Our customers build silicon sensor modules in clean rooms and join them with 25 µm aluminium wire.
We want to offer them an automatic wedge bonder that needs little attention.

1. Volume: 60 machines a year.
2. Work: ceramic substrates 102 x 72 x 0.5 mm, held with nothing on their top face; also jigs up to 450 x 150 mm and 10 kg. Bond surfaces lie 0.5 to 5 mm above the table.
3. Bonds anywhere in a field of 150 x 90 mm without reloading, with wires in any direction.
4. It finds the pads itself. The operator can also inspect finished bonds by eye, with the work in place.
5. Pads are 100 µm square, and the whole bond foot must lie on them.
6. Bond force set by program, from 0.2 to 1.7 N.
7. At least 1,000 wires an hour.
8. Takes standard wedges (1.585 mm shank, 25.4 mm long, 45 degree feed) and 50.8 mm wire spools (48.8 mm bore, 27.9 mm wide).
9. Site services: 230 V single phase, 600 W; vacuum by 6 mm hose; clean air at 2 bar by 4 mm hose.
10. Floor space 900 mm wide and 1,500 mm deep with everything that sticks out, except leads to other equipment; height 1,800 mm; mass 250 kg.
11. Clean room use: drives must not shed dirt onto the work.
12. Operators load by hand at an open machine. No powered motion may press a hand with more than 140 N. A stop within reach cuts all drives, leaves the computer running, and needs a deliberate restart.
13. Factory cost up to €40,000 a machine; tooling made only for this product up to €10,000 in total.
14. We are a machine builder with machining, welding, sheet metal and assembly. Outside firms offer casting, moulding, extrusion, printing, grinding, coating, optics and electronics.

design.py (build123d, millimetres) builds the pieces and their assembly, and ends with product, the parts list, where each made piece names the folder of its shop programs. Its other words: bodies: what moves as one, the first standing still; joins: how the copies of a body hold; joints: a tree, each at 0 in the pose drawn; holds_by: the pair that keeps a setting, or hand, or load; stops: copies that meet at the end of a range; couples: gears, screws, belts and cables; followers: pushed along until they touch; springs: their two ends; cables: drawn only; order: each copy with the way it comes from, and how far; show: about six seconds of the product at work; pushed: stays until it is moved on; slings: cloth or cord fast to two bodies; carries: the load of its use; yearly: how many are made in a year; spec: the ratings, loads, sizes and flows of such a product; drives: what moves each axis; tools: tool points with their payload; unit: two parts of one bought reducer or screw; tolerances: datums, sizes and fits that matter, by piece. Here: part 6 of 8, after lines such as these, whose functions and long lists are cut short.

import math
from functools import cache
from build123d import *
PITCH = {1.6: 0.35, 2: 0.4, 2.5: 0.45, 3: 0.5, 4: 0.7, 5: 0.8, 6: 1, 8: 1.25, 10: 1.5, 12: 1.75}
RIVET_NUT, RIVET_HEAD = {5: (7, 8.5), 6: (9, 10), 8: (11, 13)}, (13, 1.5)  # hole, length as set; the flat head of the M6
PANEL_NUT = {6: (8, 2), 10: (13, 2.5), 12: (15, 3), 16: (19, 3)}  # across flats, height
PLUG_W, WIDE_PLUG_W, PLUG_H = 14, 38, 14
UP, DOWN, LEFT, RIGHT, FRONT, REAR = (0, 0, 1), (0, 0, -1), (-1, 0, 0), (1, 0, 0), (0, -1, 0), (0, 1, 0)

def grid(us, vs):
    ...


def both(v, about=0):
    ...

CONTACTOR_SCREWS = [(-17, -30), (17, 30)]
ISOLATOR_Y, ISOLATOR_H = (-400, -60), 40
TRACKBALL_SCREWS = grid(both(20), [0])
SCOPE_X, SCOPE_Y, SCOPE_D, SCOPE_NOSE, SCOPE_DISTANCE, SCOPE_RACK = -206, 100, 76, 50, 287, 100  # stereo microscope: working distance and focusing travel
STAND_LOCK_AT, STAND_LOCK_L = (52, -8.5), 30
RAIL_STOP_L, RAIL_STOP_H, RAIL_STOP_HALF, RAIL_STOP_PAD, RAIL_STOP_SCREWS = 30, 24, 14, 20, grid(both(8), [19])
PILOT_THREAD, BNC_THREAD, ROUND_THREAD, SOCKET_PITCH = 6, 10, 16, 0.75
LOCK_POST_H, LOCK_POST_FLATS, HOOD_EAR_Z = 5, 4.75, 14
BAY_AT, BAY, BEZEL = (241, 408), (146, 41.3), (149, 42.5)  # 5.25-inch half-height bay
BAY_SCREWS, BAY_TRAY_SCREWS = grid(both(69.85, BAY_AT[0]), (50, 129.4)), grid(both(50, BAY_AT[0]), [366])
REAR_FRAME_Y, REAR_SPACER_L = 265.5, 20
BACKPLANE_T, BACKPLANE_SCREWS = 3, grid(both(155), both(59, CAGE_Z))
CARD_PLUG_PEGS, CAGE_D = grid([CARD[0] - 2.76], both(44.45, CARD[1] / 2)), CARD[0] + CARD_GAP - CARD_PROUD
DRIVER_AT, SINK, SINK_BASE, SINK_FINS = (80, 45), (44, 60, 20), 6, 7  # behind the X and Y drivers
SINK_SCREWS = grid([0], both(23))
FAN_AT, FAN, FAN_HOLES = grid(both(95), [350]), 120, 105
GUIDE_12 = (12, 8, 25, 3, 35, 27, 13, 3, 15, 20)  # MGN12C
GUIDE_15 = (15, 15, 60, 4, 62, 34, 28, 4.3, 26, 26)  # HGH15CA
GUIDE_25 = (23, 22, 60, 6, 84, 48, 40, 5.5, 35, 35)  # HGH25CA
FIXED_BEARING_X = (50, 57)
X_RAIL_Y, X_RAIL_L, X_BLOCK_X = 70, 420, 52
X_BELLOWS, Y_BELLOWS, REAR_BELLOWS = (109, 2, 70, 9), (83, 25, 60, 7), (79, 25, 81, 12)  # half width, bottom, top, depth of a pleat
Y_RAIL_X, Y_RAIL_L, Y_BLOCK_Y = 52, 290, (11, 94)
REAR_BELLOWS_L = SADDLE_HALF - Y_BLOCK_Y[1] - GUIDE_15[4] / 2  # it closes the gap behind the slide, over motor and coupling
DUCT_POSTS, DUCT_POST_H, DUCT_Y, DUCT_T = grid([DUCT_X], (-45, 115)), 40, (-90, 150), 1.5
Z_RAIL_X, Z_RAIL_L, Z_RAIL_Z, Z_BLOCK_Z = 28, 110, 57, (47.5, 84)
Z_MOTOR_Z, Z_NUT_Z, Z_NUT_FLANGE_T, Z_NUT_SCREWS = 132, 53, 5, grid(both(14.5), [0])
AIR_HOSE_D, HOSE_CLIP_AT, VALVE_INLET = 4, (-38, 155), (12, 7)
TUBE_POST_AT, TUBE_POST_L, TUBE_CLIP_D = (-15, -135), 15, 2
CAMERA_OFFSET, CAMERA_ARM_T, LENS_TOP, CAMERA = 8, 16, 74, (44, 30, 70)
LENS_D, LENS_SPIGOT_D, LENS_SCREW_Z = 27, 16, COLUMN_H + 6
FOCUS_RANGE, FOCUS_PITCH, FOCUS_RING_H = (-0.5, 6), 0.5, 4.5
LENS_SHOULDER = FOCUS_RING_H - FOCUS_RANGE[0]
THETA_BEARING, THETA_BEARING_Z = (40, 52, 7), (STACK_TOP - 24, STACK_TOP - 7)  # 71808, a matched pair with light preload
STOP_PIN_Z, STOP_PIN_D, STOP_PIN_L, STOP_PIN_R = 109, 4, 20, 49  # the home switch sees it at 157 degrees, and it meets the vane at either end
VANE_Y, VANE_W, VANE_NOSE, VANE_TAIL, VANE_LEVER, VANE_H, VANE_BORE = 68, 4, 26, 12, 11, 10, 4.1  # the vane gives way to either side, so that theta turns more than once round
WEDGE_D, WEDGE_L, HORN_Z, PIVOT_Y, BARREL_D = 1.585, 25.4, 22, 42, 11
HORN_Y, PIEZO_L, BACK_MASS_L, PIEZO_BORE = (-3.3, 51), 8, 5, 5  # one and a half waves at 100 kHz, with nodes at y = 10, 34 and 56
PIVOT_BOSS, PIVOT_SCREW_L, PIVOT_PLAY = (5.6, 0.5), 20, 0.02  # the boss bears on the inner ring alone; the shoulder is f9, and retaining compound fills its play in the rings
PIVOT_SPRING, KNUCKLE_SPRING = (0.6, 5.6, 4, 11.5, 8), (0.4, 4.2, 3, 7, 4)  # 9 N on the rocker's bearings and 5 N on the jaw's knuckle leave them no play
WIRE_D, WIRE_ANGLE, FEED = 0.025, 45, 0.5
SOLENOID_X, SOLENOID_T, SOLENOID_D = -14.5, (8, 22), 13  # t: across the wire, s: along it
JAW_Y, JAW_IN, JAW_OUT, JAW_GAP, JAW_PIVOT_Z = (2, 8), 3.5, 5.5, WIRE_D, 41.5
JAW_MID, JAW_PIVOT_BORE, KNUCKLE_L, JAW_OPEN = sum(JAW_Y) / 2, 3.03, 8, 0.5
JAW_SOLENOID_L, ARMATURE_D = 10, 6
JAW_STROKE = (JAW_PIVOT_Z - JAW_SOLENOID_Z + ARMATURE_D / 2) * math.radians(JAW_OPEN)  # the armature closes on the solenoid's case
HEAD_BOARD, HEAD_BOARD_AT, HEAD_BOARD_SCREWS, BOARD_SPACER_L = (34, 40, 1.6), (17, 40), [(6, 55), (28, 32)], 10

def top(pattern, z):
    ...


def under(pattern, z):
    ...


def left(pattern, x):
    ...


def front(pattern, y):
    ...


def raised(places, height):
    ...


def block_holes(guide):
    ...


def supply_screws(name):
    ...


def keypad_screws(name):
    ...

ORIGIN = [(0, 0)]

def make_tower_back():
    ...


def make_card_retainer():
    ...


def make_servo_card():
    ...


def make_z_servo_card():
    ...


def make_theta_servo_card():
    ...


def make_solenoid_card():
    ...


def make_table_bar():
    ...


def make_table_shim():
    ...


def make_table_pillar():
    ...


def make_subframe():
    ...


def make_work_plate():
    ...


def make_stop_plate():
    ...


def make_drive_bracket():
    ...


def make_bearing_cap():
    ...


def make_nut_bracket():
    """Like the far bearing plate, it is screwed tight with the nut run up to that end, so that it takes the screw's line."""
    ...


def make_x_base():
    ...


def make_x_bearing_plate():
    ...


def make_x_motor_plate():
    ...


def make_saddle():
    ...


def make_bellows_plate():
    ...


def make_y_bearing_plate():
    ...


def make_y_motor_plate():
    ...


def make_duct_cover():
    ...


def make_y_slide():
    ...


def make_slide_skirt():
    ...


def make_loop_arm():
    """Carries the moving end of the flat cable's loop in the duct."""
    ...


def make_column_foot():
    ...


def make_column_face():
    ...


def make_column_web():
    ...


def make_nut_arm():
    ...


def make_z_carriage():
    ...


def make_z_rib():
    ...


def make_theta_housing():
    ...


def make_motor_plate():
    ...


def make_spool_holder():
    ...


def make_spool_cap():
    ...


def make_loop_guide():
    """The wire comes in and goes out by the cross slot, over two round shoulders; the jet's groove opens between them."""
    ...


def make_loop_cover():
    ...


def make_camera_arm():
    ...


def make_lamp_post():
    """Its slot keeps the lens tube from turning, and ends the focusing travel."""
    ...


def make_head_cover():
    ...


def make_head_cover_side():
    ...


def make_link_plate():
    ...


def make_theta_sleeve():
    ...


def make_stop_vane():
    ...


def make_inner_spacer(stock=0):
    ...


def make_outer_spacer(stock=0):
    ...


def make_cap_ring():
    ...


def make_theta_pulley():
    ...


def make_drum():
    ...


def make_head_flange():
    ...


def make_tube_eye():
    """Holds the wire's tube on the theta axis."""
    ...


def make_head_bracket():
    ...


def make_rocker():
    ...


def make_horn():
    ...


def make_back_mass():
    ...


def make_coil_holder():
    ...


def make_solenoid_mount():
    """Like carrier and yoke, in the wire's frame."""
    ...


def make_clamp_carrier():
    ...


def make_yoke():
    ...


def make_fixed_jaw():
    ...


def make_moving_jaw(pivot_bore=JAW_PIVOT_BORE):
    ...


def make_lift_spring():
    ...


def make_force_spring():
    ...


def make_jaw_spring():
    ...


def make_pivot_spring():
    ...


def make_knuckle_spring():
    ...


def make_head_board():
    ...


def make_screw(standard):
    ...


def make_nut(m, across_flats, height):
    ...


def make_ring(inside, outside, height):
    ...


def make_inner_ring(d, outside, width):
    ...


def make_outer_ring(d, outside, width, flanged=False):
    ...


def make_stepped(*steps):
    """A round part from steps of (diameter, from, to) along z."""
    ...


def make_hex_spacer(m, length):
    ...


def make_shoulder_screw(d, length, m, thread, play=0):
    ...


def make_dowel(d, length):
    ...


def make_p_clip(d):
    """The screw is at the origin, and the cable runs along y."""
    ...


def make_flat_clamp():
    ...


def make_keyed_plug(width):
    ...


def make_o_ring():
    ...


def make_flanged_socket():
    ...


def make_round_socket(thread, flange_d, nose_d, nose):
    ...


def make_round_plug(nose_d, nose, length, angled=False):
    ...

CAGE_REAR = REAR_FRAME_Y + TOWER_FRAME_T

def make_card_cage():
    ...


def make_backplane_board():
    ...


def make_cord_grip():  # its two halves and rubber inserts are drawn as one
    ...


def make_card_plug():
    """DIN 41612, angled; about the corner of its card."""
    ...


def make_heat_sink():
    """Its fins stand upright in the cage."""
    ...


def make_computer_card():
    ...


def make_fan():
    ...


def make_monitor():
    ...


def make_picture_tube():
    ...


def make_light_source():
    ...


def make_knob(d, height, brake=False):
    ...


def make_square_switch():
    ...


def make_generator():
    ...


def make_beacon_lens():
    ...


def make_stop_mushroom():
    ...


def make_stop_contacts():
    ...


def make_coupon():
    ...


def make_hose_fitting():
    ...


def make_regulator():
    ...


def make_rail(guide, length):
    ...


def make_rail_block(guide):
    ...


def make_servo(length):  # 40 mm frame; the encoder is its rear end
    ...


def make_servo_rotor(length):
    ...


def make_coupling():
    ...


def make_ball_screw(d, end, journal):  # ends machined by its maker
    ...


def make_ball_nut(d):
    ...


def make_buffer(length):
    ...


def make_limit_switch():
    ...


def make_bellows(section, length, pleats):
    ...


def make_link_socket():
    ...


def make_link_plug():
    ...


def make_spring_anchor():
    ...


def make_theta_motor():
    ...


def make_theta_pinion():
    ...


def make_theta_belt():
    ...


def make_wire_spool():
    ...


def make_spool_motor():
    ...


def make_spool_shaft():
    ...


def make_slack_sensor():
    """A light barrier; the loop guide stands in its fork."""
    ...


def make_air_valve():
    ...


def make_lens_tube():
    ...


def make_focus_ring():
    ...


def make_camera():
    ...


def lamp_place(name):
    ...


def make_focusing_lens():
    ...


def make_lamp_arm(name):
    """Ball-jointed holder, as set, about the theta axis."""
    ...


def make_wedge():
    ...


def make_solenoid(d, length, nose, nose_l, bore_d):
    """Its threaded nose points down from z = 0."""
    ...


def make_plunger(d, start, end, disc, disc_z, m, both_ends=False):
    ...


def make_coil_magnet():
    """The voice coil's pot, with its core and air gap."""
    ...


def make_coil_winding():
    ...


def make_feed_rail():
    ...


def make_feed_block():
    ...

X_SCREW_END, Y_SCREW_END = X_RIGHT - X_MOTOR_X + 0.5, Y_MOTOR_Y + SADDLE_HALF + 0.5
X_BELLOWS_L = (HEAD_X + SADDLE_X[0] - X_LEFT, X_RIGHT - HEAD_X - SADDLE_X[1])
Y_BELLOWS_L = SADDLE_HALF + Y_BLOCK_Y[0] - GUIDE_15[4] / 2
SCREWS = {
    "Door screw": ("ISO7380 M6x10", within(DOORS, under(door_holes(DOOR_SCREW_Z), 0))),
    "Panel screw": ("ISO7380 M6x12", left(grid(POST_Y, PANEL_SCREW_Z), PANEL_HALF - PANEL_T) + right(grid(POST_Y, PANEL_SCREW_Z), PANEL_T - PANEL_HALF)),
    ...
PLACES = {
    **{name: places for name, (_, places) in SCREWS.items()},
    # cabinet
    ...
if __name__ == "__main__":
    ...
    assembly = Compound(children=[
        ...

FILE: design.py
        *[at * make_round_socket(BNC_THREAD, 14, 9.6, 14) for at in PLACES["BNC socket"]],  # BNC socket
        *[at * make_nut(BNC_THREAD, *PANEL_NUT[BNC_THREAD]) for at in PLACES["BNC nut"]],  # BNC nut
        *[at * make_round_plug(9.6, 14, 44) for at in PLACES["Video plug"]],  # Video plug
        *[at * make_round_socket(ROUND_THREAD, 23, 15, 10) for at in PLACES["Round socket"]],  # Round socket
        *[at * make_nut(ROUND_THREAD, *PANEL_NUT[ROUND_THREAD]) for at in PLACES["Round socket nut"]],  # Round socket nut
        *[at * make_flanged_socket() for at in PLACES["Flanged socket"]],  # Flanged socket
        *[at * make_screw(SCREWS["Socket screw"][0]) for at in PLACES["Socket screw"]],  # Socket screw
        *[at * make_round_plug(15, 10, 48) for at in PLACES["Lamp plug"]],  # Lamp plug
        *[at * make_round_plug(15, 10, 34, True) for at in PLACES["Ultrasound plug"]],  # Ultrasound plug
        *[at * make_stepped((PILOT_THREAD, -14, 0), (9, 0, 2), (5, 2, 5)) for at in PLACES["Pilot lamp"]],  # Pilot lamp
        *[at * make_nut(PILOT_THREAD, *PANEL_NUT[PILOT_THREAD]) for at in PLACES["Pilot lamp nut"]],  # Pilot lamp nut
        *[at * make_card_cage() for at in PLACES["Card cage"]],  # Card cage
        *[at * make_backplane_board() for at in PLACES["Backplane board"]],  # Backplane board
        *[at * make_keyed_plug(PLUG_W) for at in PLACES["Backplane plug"]],  # Backplane plug
        *[at * make_keyed_plug(WIDE_PLUG_W) for at in PLACES["Wide backplane plug"]],  # Wide backplane plug
        *[at * make_screw(SCREWS["Backplane screw"][0]) for at in PLACES["Backplane screw"]],  # Backplane screw
        *[at * make_screw(SCREWS["Cage screw"][0]) for at in PLACES["Cage screw"]],  # Cage screw
        *[at * make_servo_card() for at in PLACES["Servo card"]],  # Servo card
        *[at * make_z_servo_card() for at in PLACES["Z servo card"]],  # Z servo card
        *[at * make_theta_servo_card() for at in PLACES["Theta servo card"]],  # Theta servo card
        *[at * make_solenoid_card() for at in PLACES["Solenoid card"]],  # Solenoid card
        *[at * make_card_plug() for at in PLACES["Card plug"]],  # Card plug
        *[at * make_heat_sink() for at in PLACES["Heat sink"]],  # Heat sink
        *[at * make_computer_card() for at in PLACES["Motion card"]],  # Motion card
        *[at * make_computer_card() for at in PLACES["Vision card"]],  # Vision card
        *[at * make_computer_card() for at in PLACES["Processor card"]],  # Processor card
        *[at * make_card_retainer() for at in PLACES["Card retainer"]],  # Card retainer
        *[at * make_screw(SCREWS["Retainer screw"][0]) for at in PLACES["Retainer screw"]],  # Retainer screw
        *[at * make_fan() for at in PLACES["Fan"]],  # Fan
        *[at * make_screw(SCREWS["Fan screw"][0]) for at in PLACES["Fan screw"]],  # Fan screw
        *[at * make_hex_spacer(4, REAR_SPACER_L) for at in PLACES["Back spacer"]],  # Back spacer
        *[at * make_tower_back() for at in PLACES["Tower back"]],  # Tower back
        *[at * make_cord_grip() for at in PLACES["Cord grip"]],  # Cord grip
        *[at * make_screw(SCREWS["Cord grip screw"][0]) for at in PLACES["Cord grip screw"]],  # Cord grip screw
        *[at * make_screw(SCREWS["Back screw"][0]) for at in PLACES["Back screw"]],  # Back screw
        *[at * make_monitor() for at in PLACES["Monitor"]],  # Monitor
        *[at * make_picture_tube() for at in PLACES["Picture tube"]],  # Picture tube
        *[at * make_light_source() for at in PLACES["Light source"]],  # Light source
        *[at * make_knob(26, 14) for at in PLACES["Light knob"]],  # Light knob
        *[at * make_square_switch() for at in PLACES["Light switch"]],  # Light switch
        *[at * make_stepped((15, -14, 0), (27, 0, 12)) for at in PLACES["Guide ferrule"]],  # Guide ferrule
        *[at * make_generator() for at in PLACES["Generator"]],  # Generator
        *[at * make_knob(25, 16, True) for at in PLACES["Generator knob"]],  # Generator knob
        *[at * make_square_switch() for at in PLACES["Generator switch"]],  # Generator switch
        *[at * make_stepped((ROUND_THREAD, -12, 0), (30, 0, 6), (18, 6, 105), (42, 105, 147)) for at in PLACES["Beacon"]],  # Beacon
        *[at * make_beacon_lens() for at in PLACES["Beacon lens"]],  # Beacon lens
        *[at * make_nut(ROUND_THREAD, *PANEL_NUT[ROUND_THREAD]) for at in PLACES["Beacon nut"]],  # Beacon nut
        *[at * make_table_bar() for at in PLACES["Table bar"]],  # Table bar
        *[at * make_table_shim() for at in PLACES["Table shim"]],  # Table shim
        *[at * make_screw(SCREWS["Table bar screw"][0]) for at in PLACES["Table bar screw"]],  # Table bar screw
        *[at * make_table_pillar() for at in PLACES["Table pillar"]],  # Table pillar
        *[at * make_screw(SCREWS["Lower pillar screw"][0]) for at in PLACES["Lower pillar screw"]],  # Lower pillar screw
        *[at * make_subframe() for at in PLACES["Subframe"]],  # Subframe
        *[at * make_screw(SCREWS["Upper pillar screw"][0]) for at in PLACES["Upper pillar screw"]],  # Upper pillar screw
        *[at * make_o_ring() for at in PLACES["Vacuum seal"]],  # Vacuum seal
        *[at * make_hose_fitting() for at in PLACES["Hose fitting"]],  # Hose fitting
        *[at * make_work_plate() for at in PLACES["Work plate"]],  # Work plate
        *[at * make_screw(SCREWS["Work plate screw"][0]) for at in PLACES["Work plate screw"]],  # Work plate screw
        *[at * make_coupon() for at in PLACES["Coupon"]],  # Coupon
        *[at * make_stop_plate() for at in PLACES["Stop plate"]],  # Stop plate
        *[at * make_screw(SCREWS["Stop plate screw"][0]) for at in PLACES["Stop plate screw"]],  # Stop plate screw
        *[at * make_ring(22.3, 76, 1) for at in PLACES["Stop legend"]],  # Stop legend
        *[at * make_stepped((22, -17, 1), (30, 1, 10)) for at in PLACES["Stop button"]],  # Stop button
        *[at * make_stop_mushroom() for at in PLACES["Stop mushroom"]],  # Stop mushroom
        *[at * make_stop_contacts() for at in PLACES["Stop contacts"]],  # Stop contacts
        *[at * make_drive_bracket() for at in PLACES["Drive bracket"]],  # Drive bracket
        *[at * make_dowel(4, 10) for at in PLACES["Bracket dowel"]],  # Bracket dowel
        *[at * make_screw(SCREWS["Bracket screw"][0]) for at in PLACES["Bracket screw"]],  # Bracket screw
        *[at * make_bearing_cap() for at in PLACES["Bearing cap"]],  # Bearing cap
        *[at * make_screw(SCREWS["Bearing cap screw"][0]) for at in PLACES["Bearing cap screw"]],  # Bearing cap screw
        *[at * make_outer_ring(8, 22, 7) for at in PLACES["Fixed bearing outer"]],  # Fixed bearing outer
        *[at * make_inner_ring(8, 22, 7) for at in PLACES["Fixed bearing inner"]],  # Fixed bearing inner
        *[at * make_nut(8, 13, 4) for at in PLACES["Lock nut"]],  # Lock nut
        *[at * make_coupling() for at in PLACES["Coupling"]],  # Coupling
        *[at * make_servo(80) for at in PLACES["Table motor"]],  # Table motor
        *[at * make_servo_rotor(80) for at in PLACES["Table motor rotor"]],  # Table motor rotor
        *[at * make_servo(60) for at in PLACES["Z motor"]],  # Z motor
        *[at * make_servo_rotor(60) for at in PLACES["Z motor rotor"]],  # Z motor rotor
        *[at * make_screw(SCREWS["Motor screw"][0]) for at in PLACES["Motor screw"]],  # Motor screw
        *[at * make_ball_screw(12, X_SCREW_END, 7) for at in PLACES["X ball screw"]],  # X ball screw
        *[at * make_ball_nut(12) for at in PLACES["X ball nut"]],  # X ball nut
        *[at * make_ball_screw(12, Y_SCREW_END, 7) for at in PLACES["Y ball screw"]],  # Y ball screw
        *[at * make_ball_nut(12) for at in PLACES["Y ball nut"]],  # Y ball nut
        *[at * make_ball_screw(10, Z_MOTOR_Z - 2, 0) for at in PLACES["Z ball screw"]],  # Z ball screw
        *[at * make_ball_nut(10) for at in PLACES["Z ball nut"]],  # Z ball nut
        *[at * make_nut_bracket() for at in PLACES["Nut bracket"]],  # Nut bracket
        *[at * make_screw(SCREWS["Ball nut screw"][0]) for at in PLACES["Ball nut screw"]],  # Ball nut screw
        *[at * make_screw(SCREWS["Nut bracket screw"][0]) for at in PLACES["Nut bracket screw"]],  # Nut bracket screw
        *[at * make_outer_ring(8, 22, 7) for at in PLACES["End bearing outer"]],  # End bearing outer
        *[at * make_inner_ring(8, 22, 7) for at in PLACES["End bearing inner"]],  # End bearing inner
        *[at * make_limit_switch() for at in PLACES["Limit switch"]],  # Limit switch
        *[at * make_screw(SCREWS["Switch screw"][0]) for at in PLACES["Switch screw"]],  # Switch screw
        *[at * make_x_base() for at in PLACES["X base"]],  # X base
        *[at * make_dowel(8, 20) for at in PLACES["X base dowel"]],  # X base dowel
        *[at * make_screw(SCREWS["X base screw"][0]) for at in PLACES["X base screw"]],  # X base screw
        *[at * make_rail(GUIDE_15, X_RAIL_L) for at in PLACES["X rail"]],  # X rail
        *[at * make_screw(SCREWS["X rail screw"][0]) for at in PLACES["X rail screw"]],  # X rail screw
        *[at * make_rail_block(GUIDE_15) for at in PLACES["X block"]],  # X block
        *[at * make_screw(SCREWS["X block screw"][0]) for at in PLACES["X block screw"]],  # X block screw
        *[at * make_x_bearing_plate() for at in PLACES["X bearing plate"]],  # X bearing plate
        *[at * make_x_motor_plate() for at in PLACES["X motor plate"]],  # X motor plate
        *[at * make_screw(SCREWS["X plate screw"][0]) for at in PLACES["X plate screw"]],  # X plate screw
        *[at * make_buffer(60) for at in PLACES["Right buffer"]],  # Right buffer
        *[at * make_buffer(30) for at in PLACES["Left buffer"]],  # Left buffer
        *[at * make_bellows(X_BELLOWS, X_BELLOWS_L[0], 14) for at in PLACES["Left bellows"]],  # Left bellows
        *[at * make_bellows(X_BELLOWS, X_BELLOWS_L[1], 11) for at in PLACES["Right bellows"]],  # Right bellows
        *[at * make_regulator() for at in PLACES["Regulator"]],  # Regulator
        *[at * make_stepped((26, 0, 14)) for at in PLACES["Regulator knob"]],  # Regulator knob
        *[at * make_screw(SCREWS["Regulator screw"][0]) for at in PLACES["Regulator screw"]],  # Regulator screw
        *[at * make_saddle() for at in PLACES["Saddle"]],  # Saddle
        *[at * make_bellows_plate() for at in PLACES["Bellows plate"]],  # Bellows plate
        *[at * make_screw(SCREWS["Bellows screw"][0]) for at in PLACES["Bellows screw"]],  # Bellows screw
        *[at * make_rail(GUIDE_15, Y_RAIL_L) for at in PLACES["Y rail"]],  # Y rail
        *[at * make_screw(SCREWS["Y rail screw"][0]) for at in PLACES["Y rail screw"]],  # Y rail screw
        *[at * make_rail_block(GUIDE_15) for at in PLACES["Y block"]],  # Y block
        *[at * make_screw(SCREWS["Y block screw"][0]) for at in PLACES["Y block screw"]],  # Y block screw
        *[at * make_y_bearing_plate() for at in PLACES["Y bearing plate"]],  # Y bearing plate
        *[at * make_y_motor_plate() for at in PLACES["Y motor plate"]],  # Y motor plate
        *[at * make_screw(SCREWS["Y plate screw"][0]) for at in PLACES["Y plate screw"]],  # Y plate screw
        *[at * make_buffer(25) for at in PLACES["Front buffer"]],  # Front buffer
        *[at * make_buffer(20) for at in PLACES["Rear buffer"]],  # Rear buffer
        *[at * make_bellows(Y_BELLOWS, Y_BELLOWS_L, 12) for at in PLACES["Front bellows"]],  # Front bellows
        *[at * make_bellows(REAR_BELLOWS, REAR_BELLOWS_L, 7) for at in PLACES["Rear bellows"]],  # Rear bellows
        *[at * make_hex_spacer(4, DUCT_POST_H) for at in PLACES["Duct post"]],  # Duct post
        *[at * make_duct_cover() for at in PLACES["Duct cover"]],  # Duct cover
        *[at * make_screw(SCREWS["Duct screw"][0]) for at in PLACES["Duct screw"]],  # Duct screw
        *[at * make_y_slide() for at in PLACES["Y slide"]],  # Y slide
        *[at * make_slide_skirt() for at in PLACES["Slide skirt"]],  # Slide skirt
        *[at * make_loop_arm() for at in PLACES["Loop arm"]],  # Loop arm
        *[at * make_screw(SCREWS["Loop arm screw"][0]) for at in PLACES["Loop arm screw"]],  # Loop arm screw
        *[at * make_flat_clamp() for at in PLACES["Flat cable clamp"]],  # Flat cable clamp
        *[at * make_screw(SCREWS["Flat clamp screw"][0]) for at in PLACES["Flat clamp screw"]],  # Flat clamp screw
        *[at * make_p_clip(6) for at in PLACES["Lead clip"]],  # Lead clip
        *[at * make_screw(SCREWS["Clip screw"][0]) for at in PLACES["Clip screw"]],  # Clip screw
        *[at * make_column_foot() for at in PLACES["Column foot"]],  # Column foot
        *[at * make_dowel(4, 16) for at in PLACES["Column dowel"]],  # Column dowel
        *[at * make_screw(SCREWS["Column foot screw"][0]) for at in PLACES["Column foot screw"]],  # Column foot screw
        *[at * make_column_face() for at in PLACES["Column face"]],  # Column face
        *[at * make_column_web() for at in PLACES["Column web"]],  # Column web
        *[at * make_screw(SCREWS["Web screw"][0]) for at in PLACES["Web screw"]],  # Web screw
        *[at * make_screw(SCREWS["Column screw"][0]) for at in PLACES["Column screw"]],  # Column screw
        *[at * make_rail(GUIDE_12, Z_RAIL_L) for at in PLACES["Z rail"]],  # Z rail
        *[at * make_screw(SCREWS["Z rail screw"][0]) for at in PLACES["Z rail screw"]],  # Z rail screw
        *[at * make_rail_block(GUIDE_12) for at in PLACES["Z block"]],  # Z block
        *[at * make_screw(SCREWS["Z block screw"][0]) for at in PLACES["Z block screw"]],  # Z block screw
        *[at * make_buffer(10) for at in PLACES["Lower buffer"]],  # Lower buffer
        *[at * make_buffer(25) for at in PLACES["Upper buffer"]],  # Upper buffer
        *[at * make_nut_arm() for at in PLACES["Nut arm"]],  # Nut arm
        *[at * make_screw(SCREWS["Z nut screw"][0]) for at in PLACES["Z nut screw"]],  # Z nut screw
        *[at * make_z_carriage() for at in PLACES["Z carriage"]],  # Z carriage
        *[at * make_screw(SCREWS["Nut arm screw"][0]) for at in PLACES["Nut arm screw"]],  # Nut arm screw
        *[at * make_z_rib() for at in PLACES["Z rib"]],  # Z rib
        *[at * make_screw(SCREWS["Rib back screw"][0]) for at in PLACES["Rib back screw"]],  # Rib back screw
        *[at * make_screw(SCREWS["Rib top screw"][0]) for at in PLACES["Rib top screw"]],  # Rib top screw
        *[at * make_spring_anchor() for at in PLACES["Spring anchor"]],  # Spring anchor
        *[at * make_lift_spring() for at in PLACES["Lift spring"]],  # Lift spring
        *[at * make_theta_housing() for at in PLACES["Theta housing"]],  # Theta housing
        *[at * make_dowel(3, 10) for at in PLACES["Housing dowel"]],  # Housing dowel
        *[at * make_screw(SCREWS["Housing screw"][0]) for at in PLACES["Housing screw"]],  # Housing screw
        *[at * make_camera_arm() for at in PLACES["Camera arm"]],  # Camera arm
        *[at * make_screw(SCREWS["Camera arm screw"][0]) for at in PLACES["Camera arm screw"]],  # Camera arm screw
        *[at * make_lens_tube() for at in PLACES["Lens tube"]],  # Lens tube
        *[at * make_focus_ring() for at in PLACES["Focus ring"]],  # Focus ring
        *[at * make_screw(SCREWS["Lens screw"][0]) for at in PLACES["Lens screw"]],  # Lens screw
        *[at * make_lamp_post() for at in PLACES["Lamp post"]],  # Lamp post
        *[at * make_screw(SCREWS["Lamp post screw"][0]) for at in PLACES["Lamp post screw"]],  # Lamp post screw
        *[at * make_camera() for at in PLACES["Camera"]],  # Camera
        *[at * make_round_plug(9.6, 14, 60) for at in PLACES["Camera plug"]],  # Camera plug
        *[at * make_head_cover() for at in PLACES["Head cover"]],  # Head cover
        *[at * make_head_cover_side() for at in PLACES["Head cover side"]],  # Head cover side
        *[at * make_screw(SCREWS["Cover screw"][0]) for at in PLACES["Cover screw"]],  # Cover screw
        *[at * make_link_plate() for at in PLACES["Link plate"]],  # Link plate
        *[at * make_screw(SCREWS["Link plate screw"][0]) for at in PLACES["Link plate screw"]],  # Link plate screw
        *[at * make_link_socket() for at in PLACES["Link socket"]],  # Link socket
        *[at * make_link_plug() for at in PLACES["Link plug"]],  # Link plug
        *[at * make_screw(SCREWS["Link socket screw"][0]) for at in PLACES["Link socket screw"]],  # Link socket screw
        *[at * make_outer_ring(*THETA_BEARING) for at in PLACES["Theta bearing outer"]],  # Theta bearing outer
        *[at * make_inner_ring(*THETA_BEARING) for at in PLACES["Theta bearing inner"]],  # Theta bearing inner
        *[at * make_outer_spacer() for at in PLACES["Outer spacer"]],  # Outer spacer
        *[at * make_inner_spacer() for at in PLACES["Inner spacer"]],  # Inner spacer
        *[at * make_theta_sleeve() for at in PLACES["Theta sleeve"]],  # Theta sleeve
        *[at * make_ring(THETA_BEARING[0], 47, 7) for at in PLACES["Sleeve nut"]],  # Sleeve nut
        *[at * make_dowel(STOP_PIN_D, STOP_PIN_L) for at in PLACES["Stop pin"]],  # Stop pin
        *[at * make_stop_vane() for at in PLACES["Stop vane"]],  # Stop vane
        *[at * make_shoulder_screw(4, VANE_H, 3, 5.5) for at in PLACES["Vane screw"]],  # Vane screw
        *[at * make_dowel(STOP_PIN_D, 12) for at in PLACES["Vane dowel"]],  # Vane dowel
        *[at * make_p_clip(5) for at in PLACES["Harness clip"]],  # Harness clip
        *[at * make_cap_ring() for at in PLACES["Cap ring"]],  # Cap ring
        *[at * make_screw(SCREWS["Cap ring screw"][0]) for at in PLACES["Cap ring screw"]],  # Cap ring screw
        *[at * make_theta_pulley() for at in PLACES["Theta pulley"]],  # Theta pulley
        *[at * make_drum() for at in PLACES["Drum"]],  # Drum
        *[at * make_screw(SCREWS["Drum screw"][0]) for at in PLACES["Drum screw"]],  # Drum screw
        *[at * make_motor_plate() for at in PLACES["Motor plate"]],  # Motor plate
        *[at * make_screw(SCREWS["Motor plate screw"][0]) for at in PLACES["Motor plate screw"]],  # Motor plate screw
        *[at * make_theta_motor() for at in PLACES["Theta motor"]],  # Theta motor
        *[at * make_stepped((4, -32, 49.95), (16, 8.05, 35)) for at in PLACES["Theta rotor"]],  # Theta rotor
        *[at * make_keyed_plug(PLUG_W) for at in PLACES["Theta motor plug"]],  # Theta motor plug
        *[at * make_screw(SCREWS["Theta motor screw"][0]) for at in PLACES["Theta motor screw"]],  # Theta motor screw
        *[at * make_theta_pinion() for at in PLACES["Theta pinion"]],  # Theta pinion
        *[at * make_screw(SCREWS["Pinion screw"][0]) for at in PLACES["Pinion screw"]],  # Pinion screw
        *[at * make_theta_belt() for at in PLACES["Theta belt"]],  # Theta belt
        *[at * make_spool_motor() for at in PLACES["Spool motor"]],  # Spool motor
        *[at * make_spool_shaft() for at in PLACES["Spool motor shaft"]],  # Spool motor shaft
        *[at * make_spool_holder() for at in PLACES["Spool holder"]],  # Spool holder
        *[at * make_spool_cap() for at in PLACES["Spool cap"]],  # Spool cap
        *[at * make_screw(SCREWS["Spool screw"][0]) for at in PLACES["Spool screw"]],  # Spool screw
        *[at * make_screw(SCREWS["Spool hub screw"][0]) for at in PLACES["Spool hub screw"]],  # Spool hub screw
        *[at * make_screw(SCREWS["Spool motor screw"][0]) for at in PLACES["Spool motor screw"]],  # Spool motor screw
        *[at * make_screw(SCREWS["Sensor screw"][0]) for at in PLACES["Sensor screw"]],  # Sensor screw
        *[at * make_wire_spool() for at in PLACES["Wire spool"]],  # Wire spool
        *[at * make_slack_sensor() for at in PLACES["Slack sensor"]],  # Slack sensor
        *[at * make_loop_guide() for at in PLACES["Loop guide"]],  # Loop guide
        *[at * make_loop_cover() for at in PLACES["Loop cover"]],  # Loop cover
        *[at * make_screw(SCREWS["Loop guide screw"][0]) for at in PLACES["Loop guide screw"]],  # Loop guide screw
        *[at * make_air_valve() for at in PLACES["Air valve"]],  # Air valve
        *[at * make_p_clip(AIR_HOSE_D) for at in PLACES["Hose clip"]],  # Hose clip
        *[at * make_hex_spacer(3, TUBE_POST_L) for at in PLACES["Tube post"]],  # Tube post
        *[at * make_p_clip(TUBE_CLIP_D) for at in PLACES["Tube clip"]],  # Tube clip
        *[at * make_lamp_arm("left") for at in PLACES["Left lamp arm"]],  # Left lamp arm
        *[at * make_lamp_arm("right") for at in PLACES["Right lamp arm"]],  # Right lamp arm
        *[at * make_focusing_lens() for at in PLACES["Focusing lens"]],  # Focusing lens
        *[at * make_head_flange() for at in PLACES["Head flange"]],  # Head flange
        *[at * make_dowel(3, 10) for at in PLACES["Flange dowel"]],  # Flange dowel
        *[at * make_screw(SCREWS["Centring screw"][0]) for at in PLACES["Centring screw"]],  # Centring screw
        *[at * make_tube_eye() for at in PLACES["Tube eye"]],  # Tube eye
        *[at * make_screw(SCREWS["Flange screw"][0]) for at in PLACES["Flange screw"]],  # Flange screw
        *[at * make_head_bracket() for at in PLACES["Head bracket"]],  # Head bracket
        *[at * make_screw(SCREWS["Head bracket screw"][0]) for at in PLACES["Head bracket screw"]],  # Head bracket screw
        *[at * make_outer_ring(4, 9, 4, True) for at in PLACES["Pivot bearing outer"]],  # Pivot bearing outer
        *[at * make_inner_ring(4, 9, 4) for at in PLACES["Pivot bearing inner"]],  # Pivot bearing inner
        *[at * make_pivot_spring() for at in PLACES["Pivot spring"]],  # Pivot spring
        *[at * make_shoulder_screw(4, PIVOT_SCREW_L, 3, 5.5, PIVOT_PLAY) for at in PLACES["Pivot screw"]],  # Pivot screw
        *[at * make_rocker() for at in PLACES["Rocker"]],  # Rocker
        *[at * make_dowel(2, 5) for at in PLACES["Horn dowel"]],  # Horn dowel
        *[at * make_screw(SCREWS["Horn screw"][0]) for at in PLACES["Horn screw"]],  # Horn screw
        *[at * make_horn() for at in PLACES["Horn"]],  # Horn
        *[at * make_ring(PIEZO_BORE, BARREL_D, PIEZO_L) for at in PLACES["Piezo stack"]],  # Piezo stack
        *[at * make_ring(4.05, PIEZO_BORE - 0.05, PIEZO_L + BACK_MASS_L - 0.5) for at in PLACES["Bolt sleeve"]],  # Bolt sleeve
        *[at * make_back_mass() for at in PLACES["Back mass"]],  # Back mass
        *[at * make_screw(SCREWS["Transducer bolt"][0]) for at in PLACES["Transducer bolt"]],  # Transducer bolt
        *[at * make_wedge() for at in PLACES["Wedge"]],  # Wedge
        *[at * make_screw(SCREWS["Wedge screw"][0]) for at in PLACES["Wedge screw"]],  # Wedge screw
        *[at * make_coil_holder() for at in PLACES["Coil holder"]],  # Coil holder
        *[at * make_screw(SCREWS["Coil holder screw"][0]) for at in PLACES["Coil holder screw"]],  # Coil holder screw
        *[at * make_coil_magnet() for at in PLACES["Force magnet"]],  # Force magnet
        *[at * make_coil_winding() for at in PLACES["Force coil"]],  # Force coil
        *[at * make_screw(SCREWS["Force coil screw"][0]) for at in PLACES["Force coil screw"]],  # Force coil screw
        *[at * make_screw(SCREWS["Force magnet screw"][0]) for at in PLACES["Force magnet screw"]],  # Force magnet screw
        *[at * make_screw("ISO4026 M3x25") for at in PLACES["Touchdown contact"]],  # Touchdown contact
        *[at * make_nut(3, 5.5, 2.4) for at in PLACES["Contact nut"]],  # Contact nut
        *[at * make_force_spring() for at in PLACES["Force spring"]],  # Force spring
        *[at * make_jaw_spring() for at in PLACES["Jaw spring"]],  # Jaw spring
        *[at * make_nut(2, 4, 1.6) for at in PLACES["Spring screw nut"]],  # Spring screw nut
        *[at * make_screw(SCREWS["Force spring screw"][0]) for at in PLACES["Force spring screw"]],  # Force spring screw
        *[at * make_screw(SCREWS["Rocker stop screw"][0]) for at in PLACES["Rocker stop screw"]],  # Rocker stop screw
        *[at * make_screw(SCREWS["Jaw spring screw"][0]) for at in PLACES["Jaw spring screw"]],  # Jaw spring screw
        *[at * make_solenoid_mount() for at in PLACES["Solenoid mount"]],  # Solenoid mount
        *[at * make_feed_rail() for at in PLACES["Feed rail"]],  # Feed rail
        *[at * make_feed_block() for at in PLACES["Feed block"]],  # Feed block
        *[at * make_screw(SCREWS["Mount screw"][0]) for at in PLACES["Mount screw"]],  # Mount screw
        *[at * make_screw(SCREWS["Feed rail screw"][0]) for at in PLACES["Feed rail screw"]],  # Feed rail screw
        *[at * make_screw(SCREWS["Feed block screw"][0]) for at in PLACES["Feed block screw"]],  # Feed block screw
        *[at * make_screw(SCREWS["Tail screw"][0]) for at in PLACES["Tail screw"]],  # Tail screw
        *[at * make_solenoid(SOLENOID_D, 18, 6, 4.5, 3.8) for at in PLACES["Feed solenoid"]],  # Feed solenoid
        *[at * make_plunger(3.5, -5, 21, 10, 18 + FEED, 2, True) for at in PLACES["Feed plunger"]],  # Feed plunger
        *[at * make_clamp_carrier() for at in PLACES["Clamp carrier"]],  # Clamp carrier
        *[at * make_screw(SCREWS["Carrier screw"][0]) for at in PLACES["Carrier screw"]],  # Carrier screw
        *[at * make_yoke() for at in PLACES["Yoke"]],  # Yoke
        *[at * make_screw(SCREWS["Yoke screw"][0]) for at in PLACES["Yoke screw"]],  # Yoke screw
        *[at * make_fixed_jaw() for at in PLACES["Fixed jaw"]],  # Fixed jaw
        *[at * make_screw(SCREWS["Jaw screw"][0]) for at in PLACES["Jaw screw"]],  # Jaw screw
        *[at * make_screw(SCREWS["Anvil screw"][0]) for at in PLACES["Anvil screw"]],  # Anvil screw
        *[at * make_moving_jaw() for at in PLACES["Moving jaw"]],  # Moving jaw
        *[at * make_shoulder_screw(3, KNUCKLE_L + KNUCKLE_SPRING[4], 2, 3) for at in PLACES["Jaw pivot"]],  # Jaw pivot
        *[at * make_knuckle_spring() for at in PLACES["Knuckle spring"]],  # Knuckle spring
        *[at * make_solenoid(9, JAW_SOLENOID_L, 4, 2, 2.7) for at in PLACES["Jaw solenoid"]],  # Jaw solenoid

        *[at * make_plunger(2.3, -JAW_OUT - JAW_IN, JAW_SOLENOID_L + JAW_STROKE + 1, ARMATURE_D, JAW_SOLENOID_L + JAW_STROKE, 1.6) for at in PLACES["Jaw plunger"]],  # Jaw plunger
        *[at * make_screw(SCREWS["Jaw plunger screw"][0]) for at in PLACES["Jaw plunger screw"]],  # Jaw plunger screw
        *[at * make_hex_spacer(2.5, BOARD_SPACER_L) for at in PLACES["Board spacer"]],  # Board spacer
        *[at * make_head_board() for at in PLACES["Head board"]],  # Head board
        *[at * make_screw(SCREWS["Board screw"][0]) for at in PLACES["Board screw"]],  # Board screw
    ])


# ================================================================ the product
ALUMINIUM, STAINLESS, TUBE_STEEL, SHEET_STEEL = "aluminium 6061-T6", "stainless steel 303", "mild steel S235", "steel DC01"
GREY, DOOR_GREY, KEY_GREY, BLACK = "#cdd0c9 paint", "#a9aca6 paint", "#4c4a48 plastic", "black plastic"
STAND_GUIDE = "profile rail linear guide HGH25CA, 580 mm"
X_GUIDE, Y_GUIDE, Z_GUIDE = "profile rail linear guide HGH15CA, 420 mm", "profile rail linear guide HGH15CA, 290 mm", "miniature linear guide MGN12C, 110 mm"
FEED_GUIDE = "preloaded miniature linear guide, size 5, with tapped rail 20 mm"
X_SCREW, Y_SCREW, Z_SCREW = "preloaded ball screw 12 x 4, 400 mm", "preloaded ball screw 12 x 4, 220 mm", "preloaded ball screw 10 x 2, 105 mm"
TABLE_MOTOR, Z_MOTOR = "DC servo motor 36 V 60 W 0.19 Nm with 1000-line encoder", "DC servo motor 36 V 30 W 0.095 Nm with 1000-line encoder"
THETA_MOTOR = "DC servo motor 36 V 20 W 0.065 Nm with indexed encoder"
FIXED_BEARING, SLEEVE_BEARING, PIVOT_BEARING = "angular contact ball bearing 708, 8 x 22 x 7", "angular contact ball bearing 71808, 40 x 52 x 7, of a matched pair", "flanged ball bearing F684ZZ, 4 x 9 x 4"
FORCE_ACTUATOR, FEED_ACTUATOR, JAW_ACTUATOR = "voice coil actuator 24 V 4 W, 10 N/A, 2.5 N", "push solenoid actuator 24 V 3 W 3 N with return spring", "push solenoid actuator 24 V 2 W 2 N"
MONITOR, LIGHT, GENERATOR = "9-inch video monitor 230 V 25 W", "cold light source 230 V 150 W with fan and thermal cut-out", "two-channel ultrasonic generator 230 V, 100 kHz 4 W"
MICROSCOPE = f"stereo zoom microscope with 0.3x objective, {SCOPE_DISTANCE} mm working distance, in a mount with {SCOPE_RACK} mm of focusing travel for a 25 mm boom"
STOP_BUTTON, REGULATOR = "emergency stop button, 40 mm mushroom, M22", "vacuum regulator with 24 V valve"
SPOOL_MOTOR_NAME, KEYED_PLUG = "flanged DC gear motor 16 mm, 24 V 1 W, 30 rpm 0.03 Nm", "keyed latching plug with crimp contacts, 9 A"


def made(material, finish):
    return {"material": material, "finish": finish}


def bought(name, finish=None, grams=None, threads=None):
    return {key: value for key, value in (("bought", name), ("finish", finish), ("grams", grams), ("threads", threads)) if value}


def threads_at(is_male, m, seats, depth, pitch):
    return [{"male": is_male, "d": m, "pitch": pitch or PITCH[m], "from": point(at), "to": point(at, 0, 0, -depth)} for at in seats]


def female(m, seats, depth, pitch=None):
    return threads_at(False, m, seats, depth, pitch)


def male_at(m, seats, length, pitch=None):
    return threads_at(True, m, seats, length, pitch)


def male(m, z0, z1, pitch=None):
    return male_at(m, top(ORIGIN, z0), z0 - z1, pitch)


def point(frame, x=0, y=0, z=0):
    return [round(v, 3) for v in (frame * Pos(x, y, z)).position]


def way(frame, direction=UP):
    return [round(v, 6) for v in (frame * Pos(*direction)).position - frame.position]


def block_threads(guide):
    return female(guide[3], top(block_holes(guide), guide[6]), 1.5 * guide[3] - 0.3)


def buffer(length):
    return bought(f"stop bolt M5 with urethane buffer, {length} mm", "black rubber", 2 + length / 3, male(5, 0, -7))


def hex_spacer(m, length):
    return bought(f"hexagon spacer M{m} x {length}, stud and socket", "nickel", m * m * length / 50, male(m, 0, -1.5 * m) + female(m, top(ORIGIN, length), 2.2 * m))


def rivet_nut(m):
    return bought(f"flush knurled rivet nut M{m}", "zinc steel", None, female(m, top(ORIGIN, 0), RIVET_NUT[m][1]))


def panel_nut(m):
    height = PANEL_NUT[m][1]
    return bought(f"panel nut M{m} x {SOCKET_PITCH}", "nickel", None, female(m, top(ORIGIN, height), height, SOCKET_PITCH))


def bellows(stroke):
    return dict(bought(f"pleated way cover of coated fabric, {stroke} mm", "black fabric", 90), material="fabric")


def lens_thread(name):
    return female(14, raised(lamp_place(name), 22), 16, 0.75)


SCREW_END_THREAD = male_at(8, left(ORIGIN, 39), FIXED_BEARING_X[0] - 39, 0.75)

PIECES = {
    **{name: bought(standard) for name, (standard, _) in SCREWS.items()},
    # cabinet
    "Post": made(TUBE_STEEL, GREY),
    "Side beam": made(TUBE_STEEL, GREY),
    "Cross beam": made(TUBE_STEEL, GREY),
    "Side rail": made(TUBE_STEEL, GREY),
    "Console bracket": made(TUBE_STEEL, GREY),
    "Beam cap": made(TUBE_STEEL, GREY),
    "Foot plate": made(TUBE_STEEL, GREY),
    "Door keeper": made(TUBE_STEEL, GREY),
    "Levelling foot": bought("levelling foot M12, 60 mm", "zinc steel", 160, male(12, 70, 16)),
    "Foot nut": bought("ISO4032 M12"),
    "Side door": made(SHEET_STEEL, DOOR_GREY),
    "Door latch": bought("wing screw latch M6", "chrome", 25, male(6, 0, -12)),
    "Tube nut": rivet_nut(5),
    "Post nut": bought("flat-head knurled rivet nut M6", "zinc steel", None, female(6, top(ORIGIN, RIVET_HEAD[1]), RIVET_NUT[6][1] + RIVET_HEAD[1])),
    "Isolator nut": rivet_nut(8),
    "Front panel": made(SHEET_STEEL, GREY),
    "Rear panel": made(SHEET_STEEL, GREY),
    "Mains inlet": bought("IEC 60320 C14 inlet 250 V 6 A with switch, fuses and filter", BLACK, 180),
    "Inlet nut": bought("CLINCH M3"),
    "Vacuum inlet": bought("bulkhead union M12 for 6 mm hose", "nickel", 18, male(12, 0, -16, SOCKET_PITCH)),
    "Vacuum inlet nut": panel_nut(12),
    "Air inlet": bought("bulkhead union M12 for 4 mm hose, 2 bar", "nickel", 18, male(12, 0, -16, SOCKET_PITCH)),
    "Floor tray": made("galvanised steel DX51D", "zinc steel"),
    "Servo supply": bought("enclosed power supply 230 V to 36 V 8.9 A", "aluminium", 1100, female(4, under(supply_screws("servo"), 0), 6)),
    "Auxiliary supply": bought("enclosed power supply 230 V to 24 V 4.5 A", "aluminium", 600, female(4, under(supply_screws("auxiliary"), 0), 6)),
    "Logic supply": bought("enclosed power supply 230 V to 5 V 10 A and +-12 V 1.5 A", "aluminium", 600, female(4, under(supply_screws("logic"), 0), 6)),
    "Transformer": bought("potted toroidal isolating transformer 230 V 630 VA with thermal cut-out", BLACK, 5500, female(8, under(ORIGIN, 0), 20)),
    "Contactor": bought("four-pole safety contactor 9 A with 24 V coil, monitored reset and feedback contact", "grey plastic", 350, female(4, under(CONTACTOR_SCREWS, 0), 8)),
    "DIN rail": bought("top-hat rail EN 60715, 35 x 7.5 x 150", "zinc steel", 50),
    "Mains terminal": bought("three-level clip-on terminal block L, N, PE with plug-in bridges, 400 V 24 A", "grey plastic", 28),
    "Breaker": bought("clip-on miniature circuit breaker 230 V, C 3 A", "white plastic", 110),
    "End clamp": bought("screw-on end clamp for a top-hat rail", "grey plastic", 10),
    "Earth lock washer": bought("toothed lock washer DIN 6798 A 4.3", "zinc steel"),
    "Earth nut": bought("ISO4032 M4"),
    "Cover earth stud": bought("STUD M4x10", GREY),
    "Ring tongue": bought("ring tongue M4 for 2.5 mm2", "brass", 0.9),
    "Tongue nut": bought("ISO4032 M4"),
    "Isolator": bought("rubber-metal isolator 40 x 40, M8 stud and M8 socket", "black rubber", 110, male(8, 0, -12) + female(8, top(ORIGIN, ISOLATOR_H), 12)),
    "Base plate": made(TUBE_STEEL, "nickel"),
    "Deck grommet": dict(bought("cable grommet 30 mm", "black rubber", 4), material="rubber"),
    # console
    "Right cheek": made(SHEET_STEEL, GREY),
    "Left cheek": made(SHEET_STEEL, GREY),
    "Console": made(SHEET_STEEL, GREY),
    "Console floor": made(TUBE_STEEL, GREY),
    "Keyboard housing": made("PA12", GREY),
    "Keyboard insert": bought("INSERT M4x8"),
    "Function keypad": bought("keypad 6 x 5, 19 mm pitch", KEY_GREY, 110, female(3, under(keypad_screws("function"), 0), 3.7)),
    "Number keypad": bought("keypad 4 x 5, 19 mm pitch", KEY_GREY, 80, female(3, under(keypad_screws("number"), 0), 3.7)),
    "Trackball case": bought("panel trackball 57 mm, 5 V", "#deded6 plastic", 120, female(4, under(TRACKBALL_SCREWS, 0), 8)),
    "Trackball": bought("panel trackball 57 mm, 5 V", BLACK, 160),
    "Trackball key": bought("key switch 19 mm, M12, 5 V", KEY_GREY, 5, male(12, 0, -12, SOCKET_PITCH)),
    "Key nut": panel_nut(12),
    "Reset button": bought("flush push button M16, one making contact, 24 V 1 A", "#2f6c96 plastic", 12, male(ROUND_THREAD, 0, -14, SOCKET_PITCH)),
    "Spool cup": made("PVC", "#deded6 plastic"),
    "Wrist pad": made("rubber NBR", "black rubber"),
    "Pad plate": made(SHEET_STEEL, GREY),
    # microscope stand
    "Rail spacer": made(ALUMINIUM, "aluminium"),
    "Stand rail": bought(STAND_GUIDE, "blackened steel", 1850),
    "Stand carriage": bought(STAND_GUIDE, "steel", 510, block_threads(GUIDE_25)),
    "Rail stop": made(ALUMINIUM, "#4a3320 paint"),
    "Rail stop pad": buffer(RAIL_STOP_PAD),
    "Stand foot": made(ALUMINIUM, GREY),
    "Stand lock screw": bought("knurled thumb screw M5 x 30 with brass tip", "blackened steel", 11, male(5, 0, -STAND_LOCK_L)),
    "Stand post": made(STAINLESS, "stainless steel"),
    "Stand collar": made(ALUMINIUM, "aluminium"),
    "Stop ring": made(ALUMINIUM, "#5f9be0 paint"),
    "Stand block": made(ALUMINIUM, "aluminium"),
    "Clamp knob": bought("knurled clamp knob M6 x 18", BLACK, 12, male(6, 0, -18)),
    "Boom": made(STAINLESS, "stainless steel"),
    "Focus mount": bought(MICROSCOPE, "#dcdcd0 paint", 900, female(6, front(ORIGIN, -26), 13.5)),
    "Microscope": bought(MICROSCOPE, "#dcdcd0 paint", 1400),
    "End cap": made(ALUMINIUM, "aluminium"),
    # tower
    "Tower shell": made(SHEET_STEEL, GREY),
    "Tower front frame": made(SHEET_STEEL, GREY),
    "Tower rear frame": made(SHEET_STEEL, GREY),
    "Tower face": made(SHEET_STEEL, GREY),
    "Name plate": made(SHEET_STEEL, GREY),
    "Face nut": bought("CLINCH M6"),
    "Cage nut": bought("CLINCH M5"),
    "Rear frame nut": bought("CLINCH M4"),
    "Face screw": bought(SCREWS["Face screw"][0], "blackened steel"),
    "Power module panel": made(SHEET_STEEL, GREY),
    "Blank module panel": made(SHEET_STEEL, GREY),
    "Video module panel": made(SHEET_STEEL, GREY),
    "Signal module panel": made(SHEET_STEEL, GREY),
    "Drive module panel": made(SHEET_STEEL, GREY),
    "Module screw": bought(SCREWS["Module screw"][0], "blackened steel"),
    "Drive tray": made("galvanised steel DX51D", "zinc steel"),
    "Drive tray screw": bought(SCREWS["Drive tray screw"][0], "blackened steel"),
    "Drive tray nut": bought("CLINCH M5"),
    "Disk drive": bought("3.5-inch floppy drive in a 5.25-inch frame, 5 V", "#c9c6b0 plastic", 700, female(3, under([(x - BAY_AT[0], y) for x, y in BAY_SCREWS], -BAY[1] / 2), 6)),
    "Small D socket": bought("D-sub socket, 25 poles, 5 A", "steel", 12),
    "Large D socket": bought("D-sub socket, 37 poles, 5 A", "steel", 16),
    "Lock post": bought("screw-lock post M3 for D-sub sockets", "nickel", 0.8, male(3, 0, -6) + female(3, top(ORIGIN, LOCK_POST_H), LOCK_POST_H - 0.4)),
    "D socket nut": bought("small nut M3, 4.75 across flats", "nickel", 0.2, female(3, top(ORIGIN, 2), 2)),
    "Host plug": bought("D-sub plug, 25 poles, with hood", "#c9c6b0 plastic", 30),
    "Axis plug": bought("D-sub plug, 37 poles, 5 A, with metal hood", "#9a9a90 paint", 70),
    "Jack screw": bought("knurled jack screw M3 x 12", "nickel", 2.5, male(3, 0, -12)),
    "BNC socket": bought("BNC panel socket", "nickel", 9, male(BNC_THREAD, 0, -12, SOCKET_PITCH)),
    "BNC nut": panel_nut(BNC_THREAD),
    "Video plug": bought("BNC plug", "nickel", 12),
    "Round socket": bought("round panel socket M16, 8 poles, 5 A", "steel", 14, male(ROUND_THREAD, 0, -12, SOCKET_PITCH)),
    "Round socket nut": panel_nut(ROUND_THREAD),
    "Flanged socket": bought("round flanged socket, 8 poles, 5 A", "steel", 14),
    "Lamp plug": bought("round plug M16, 8 poles", BLACK, 20),
    "Ultrasound plug": bought("angled round plug M16, 8 poles", BLACK, 25),
    "Pilot lamp": bought("pilot lamp 24 V, M6", "#50141a plastic", 3, male(PILOT_THREAD, 0, -14, SOCKET_PITCH)),
    "Pilot lamp nut": panel_nut(PILOT_THREAD),
    "Card cage": bought("19-inch 3U card cage with guides", "aluminium", 2200, female(3, front(BACKPLANE_SCREWS, CAGE_REAR - CAGE_D), 9)),
    "Backplane board": bought("wire-wrap backplane board with eight DIN 41612 sockets and keyed headers", "green", 450),
    "Backplane plug": bought(KEYED_PLUG, "white plastic", 2),
    "Wide backplane plug": bought("keyed latching plug with crimp contacts, 40 poles, 5 A", "white plastic", 6),
    "Servo card": made("FR4", "green"),
    "Z servo card": made("FR4", "green"),
    "Theta servo card": made("FR4", "green"),
    "Solenoid card": made("FR4", "green"),
    "Card plug": bought("angled plug DIN 41612 type D, 32 poles, 6 A", "grey plastic", 11),
    "Heat sink": bought("finned aluminium heat sink 44 x 60 x 20, 6 K/W, faced with an insulating thermal pad", "black anodised", 74, female(3, under(SINK_SCREWS, 0), SINK_BASE - 1)),
    "Motion card": bought("four-axis motion controller Eurocard, 5 V 5 W", "green", 180),
    "Vision card": bought("frame grabber and pattern recognition Eurocard, 5 V 8 W", "green", 190),
    "Processor card": bought("processor Eurocard, 5 V 8 W", "green", 190),
    "Card retainer": made("aluminium 5052-H32", "aluminium"),
    "Fan": bought("fan 120 mm 24 V 3 W", BLACK, 170, female(4, under(grid(both(FAN_HOLES / 2), both(FAN_HOLES / 2)), 0), 10)),
    "Back spacer": hex_spacer(4, REAR_SPACER_L),
    "Tower back": made(SHEET_STEEL, GREY),
    "Cord grip": bought("split cord grip for six cables", BLACK, 70),
    "Back screw": bought(SCREWS["Back screw"][0], "blackened steel"),
    "Monitor": bought(MONITOR, "#8e9290 paint", 4200),
    "Picture tube": bought(MONITOR, "#70736f plastic", 1800),
    "Light source": bought(LIGHT, "#a9a79c paint", 3600),
    "Light knob": bought(LIGHT, BLACK, 8),
    "Light switch": bought(LIGHT, BLACK, 6),
    "Guide ferrule": bought("common end of a twin light guide, 15 mm", BLACK, 30),
    "Generator": bought(GENERATOR, "#dcdcd0 paint", 3000),
    "Generator knob": bought(GENERATOR, "steel", 12),
    "Generator switch": bought(GENERATOR, "#2f6c96 plastic", 6),
    "Beacon": bought("signal lamp 24 V 5 W", "#deded6 plastic", 150, male(ROUND_THREAD, 0, -12, SOCKET_PITCH)),
    "Beacon lens": bought("signal lamp 24 V 5 W", "#6e1418 plastic", 30),
    "Beacon nut": panel_nut(ROUND_THREAD),
    # work table
    "Table bar": made(ALUMINIUM, "aluminium"),
    "Table shim": made(TUBE_STEEL, "nickel"),
    "Table pillar": made(ALUMINIUM, "aluminium"),
    "Subframe": made(ALUMINIUM, "aluminium"),
    "Vacuum seal": bought("ORING 4x1.5"),
    "Hose fitting": bought("push-in fitting M8 with sealing ring, for 6 mm hose", "nickel", 8, male(8, 0, -7)),
    "Work plate": made(ALUMINIUM, "nickel"),
    "Coupon": dict(bought("aluminised ceramic test substrate", "#b9b0a8 paint", 14), prop=True),
    "Stop plate": made(ALUMINIUM, "aluminium"),
    "Stop legend": bought("emergency stop legend disc", "#d9a521 plastic", 6),
    "Stop button": bought(STOP_BUTTON, BLACK, 25, male(22, 1, -17, 1)),
    "Stop mushroom": bought(STOP_BUTTON, "#d01f1f plastic", 12),
    "Stop contacts": bought("contact block, two breaking contacts 24 V 3 A", "#8a3c3c plastic", 45, female(22, under(ORIGIN, 0), 13, 1)),
    # screw drives of X, Y and Z
    "Drive bracket": made(ALUMINIUM, "aluminium"),
    "Bracket dowel": bought("ISO2338 4x10"),
    "Bearing cap": made(ALUMINIUM, "aluminium"),
    "Fixed bearing outer": bought(FIXED_BEARING, "steel", 8),
    "Fixed bearing inner": bought(FIXED_BEARING, "steel", 4),
    "Lock nut": bought("bearing lock nut M8 x 0.75 with set screw", "blackened steel", 4, female(8, top(ORIGIN, 4), 4, 0.75)),
    "Coupling": bought("bellows coupling 6 x 6 with clamp hubs, 1.5 Nm", "steel", 16),
    "Table motor": bought(TABLE_MOTOR, "black paint", 420),
    "Table motor rotor": bought(TABLE_MOTOR, "steel", 130),
    "Z motor": bought(Z_MOTOR, "black paint", 290),
    "Z motor rotor": bought(Z_MOTOR, "steel", 80),
    "X ball screw": bought(X_SCREW, "steel", 330, SCREW_END_THREAD),
    "X ball nut": bought(X_SCREW, "steel", 110),
    "Y ball screw": bought(Y_SCREW, "steel", 175, SCREW_END_THREAD),
    "Y ball nut": bought(Y_SCREW, "steel", 110),
    "Z ball screw": bought(Z_SCREW, "steel", 55, SCREW_END_THREAD),
    "Z ball nut": bought(Z_SCREW, "steel", 55),
    "Nut bracket": made(ALUMINIUM, "aluminium"),
    "End bearing outer": bought("BEARING 608"),
    "End bearing inner": bought("BEARING 608"),
    "Limit switch": bought("inductive proximity switch 24 V, 2 mm on all metals", "#d9a521 plastic", 6),
    # X axis
    "X base": made(ALUMINIUM, "aluminium"),
    "X base dowel": bought("ISO2338 8x20"),
    "X rail": bought(X_GUIDE, "steel", 600),
    "X block": bought(X_GUIDE, "steel", 180, block_threads(GUIDE_15)),
    "X bearing plate": made(ALUMINIUM, "aluminium"),
    "X motor plate": made(ALUMINIUM, "aluminium"),
    "Right buffer": buffer(60),
    "Left buffer": buffer(30),
    "Left bellows": bellows("25 to 210"),
    "Right bellows": bellows("25 to 210"),
    "Regulator": bought(REGULATOR, "#3f7fc4 plastic", 150),
    "Regulator knob": bought(REGULATOR, BLACK, 8),
    "Saddle": made(ALUMINIUM, "aluminium"),
    "Bellows plate": made("stainless steel 304", "stainless steel"),
    # Y axis
    "Y rail": bought(Y_GUIDE, "steel", 420),
    "Y block": bought(Y_GUIDE, "steel", 180, block_threads(GUIDE_15)),
    "Y bearing plate": made(ALUMINIUM, "aluminium"),
    "Y motor plate": made(ALUMINIUM, "aluminium"),
    "Front buffer": buffer(25),
    "Rear buffer": buffer(20),
    "Front bellows": bellows("25 to 135"),
    "Rear bellows": bellows("20 to 130"),
    "Duct post": hex_spacer(4, DUCT_POST_H),
    "Duct cover": made("stainless steel 304", "stainless steel"),
    "Y slide": made(ALUMINIUM, "aluminium"),
    "Slide skirt": made("stainless steel 304", "stainless steel"),
    "Loop arm": made("stainless steel 304", "stainless steel"),
    "Flat cable clamp": bought("screw-down clamp for 25 mm flat cable", "grey plastic", 2),
    "Lead clip": bought("nylon P-clip 6 mm, M3", BLACK, 0.5),
    # column and Z axis
    "Column foot": made(ALUMINIUM, "aluminium"),
    "Column dowel": bought("ISO2338 4x16"),
    "Column face": made(ALUMINIUM, "aluminium"),
    "Column web": made(ALUMINIUM, "aluminium"),
    "Z rail": bought(Z_GUIDE, "steel", 70),
    "Z block": bought(Z_GUIDE, "steel", 34, block_threads(GUIDE_12)),
    "Lower buffer": buffer(10),
    "Upper buffer": buffer(25),
    "Nut arm": made(ALUMINIUM, "aluminium"),
    "Z carriage": made(ALUMINIUM, "aluminium"),
    "Z rib": made(ALUMINIUM, "aluminium"),
    "Spring anchor": bought("spring anchor M4", "steel", 3, male(4, 0, -7)),
    "Lift spring": made("spring steel", "steel"),
    "Theta housing": made(ALUMINIUM, "aluminium"),
    "Housing dowel": bought("ISO2338 3x10"),
    "Camera arm": made(ALUMINIUM, "aluminium"),
    "Lens tube": bought("video microscope tube, C mount, with threaded spigot and 24 V coaxial lamp", "#16141f paint", 190,
                        male(25.4, LENS_TOP + 4, LENS_TOP, 0.794) + male(LENS_SPIGOT_D, LENS_SHOULDER, -FOCUS_RANGE[1], FOCUS_PITCH)),
    "Focus ring": bought("knurled ring nut M16 x 0.5", "#16141f paint", 4, female(LENS_SPIGOT_D, top(ORIGIN, FOCUS_RING_H), FOCUS_RING_H, FOCUS_PITCH)),
    "Lamp post": made(ALUMINIUM, "aluminium"),
    "Camera": bought("CCD camera, C mount, 12 V 2 W over its video lead", "#262428 paint", 140, female(25.4, under(ORIGIN, 0), 5, 0.794)),
    "Camera plug": bought("coaxial camera plug", BLACK, 14),
    "Head cover": made(SHEET_STEEL, GREY),
    "Head cover side": made(SHEET_STEEL, GREY),
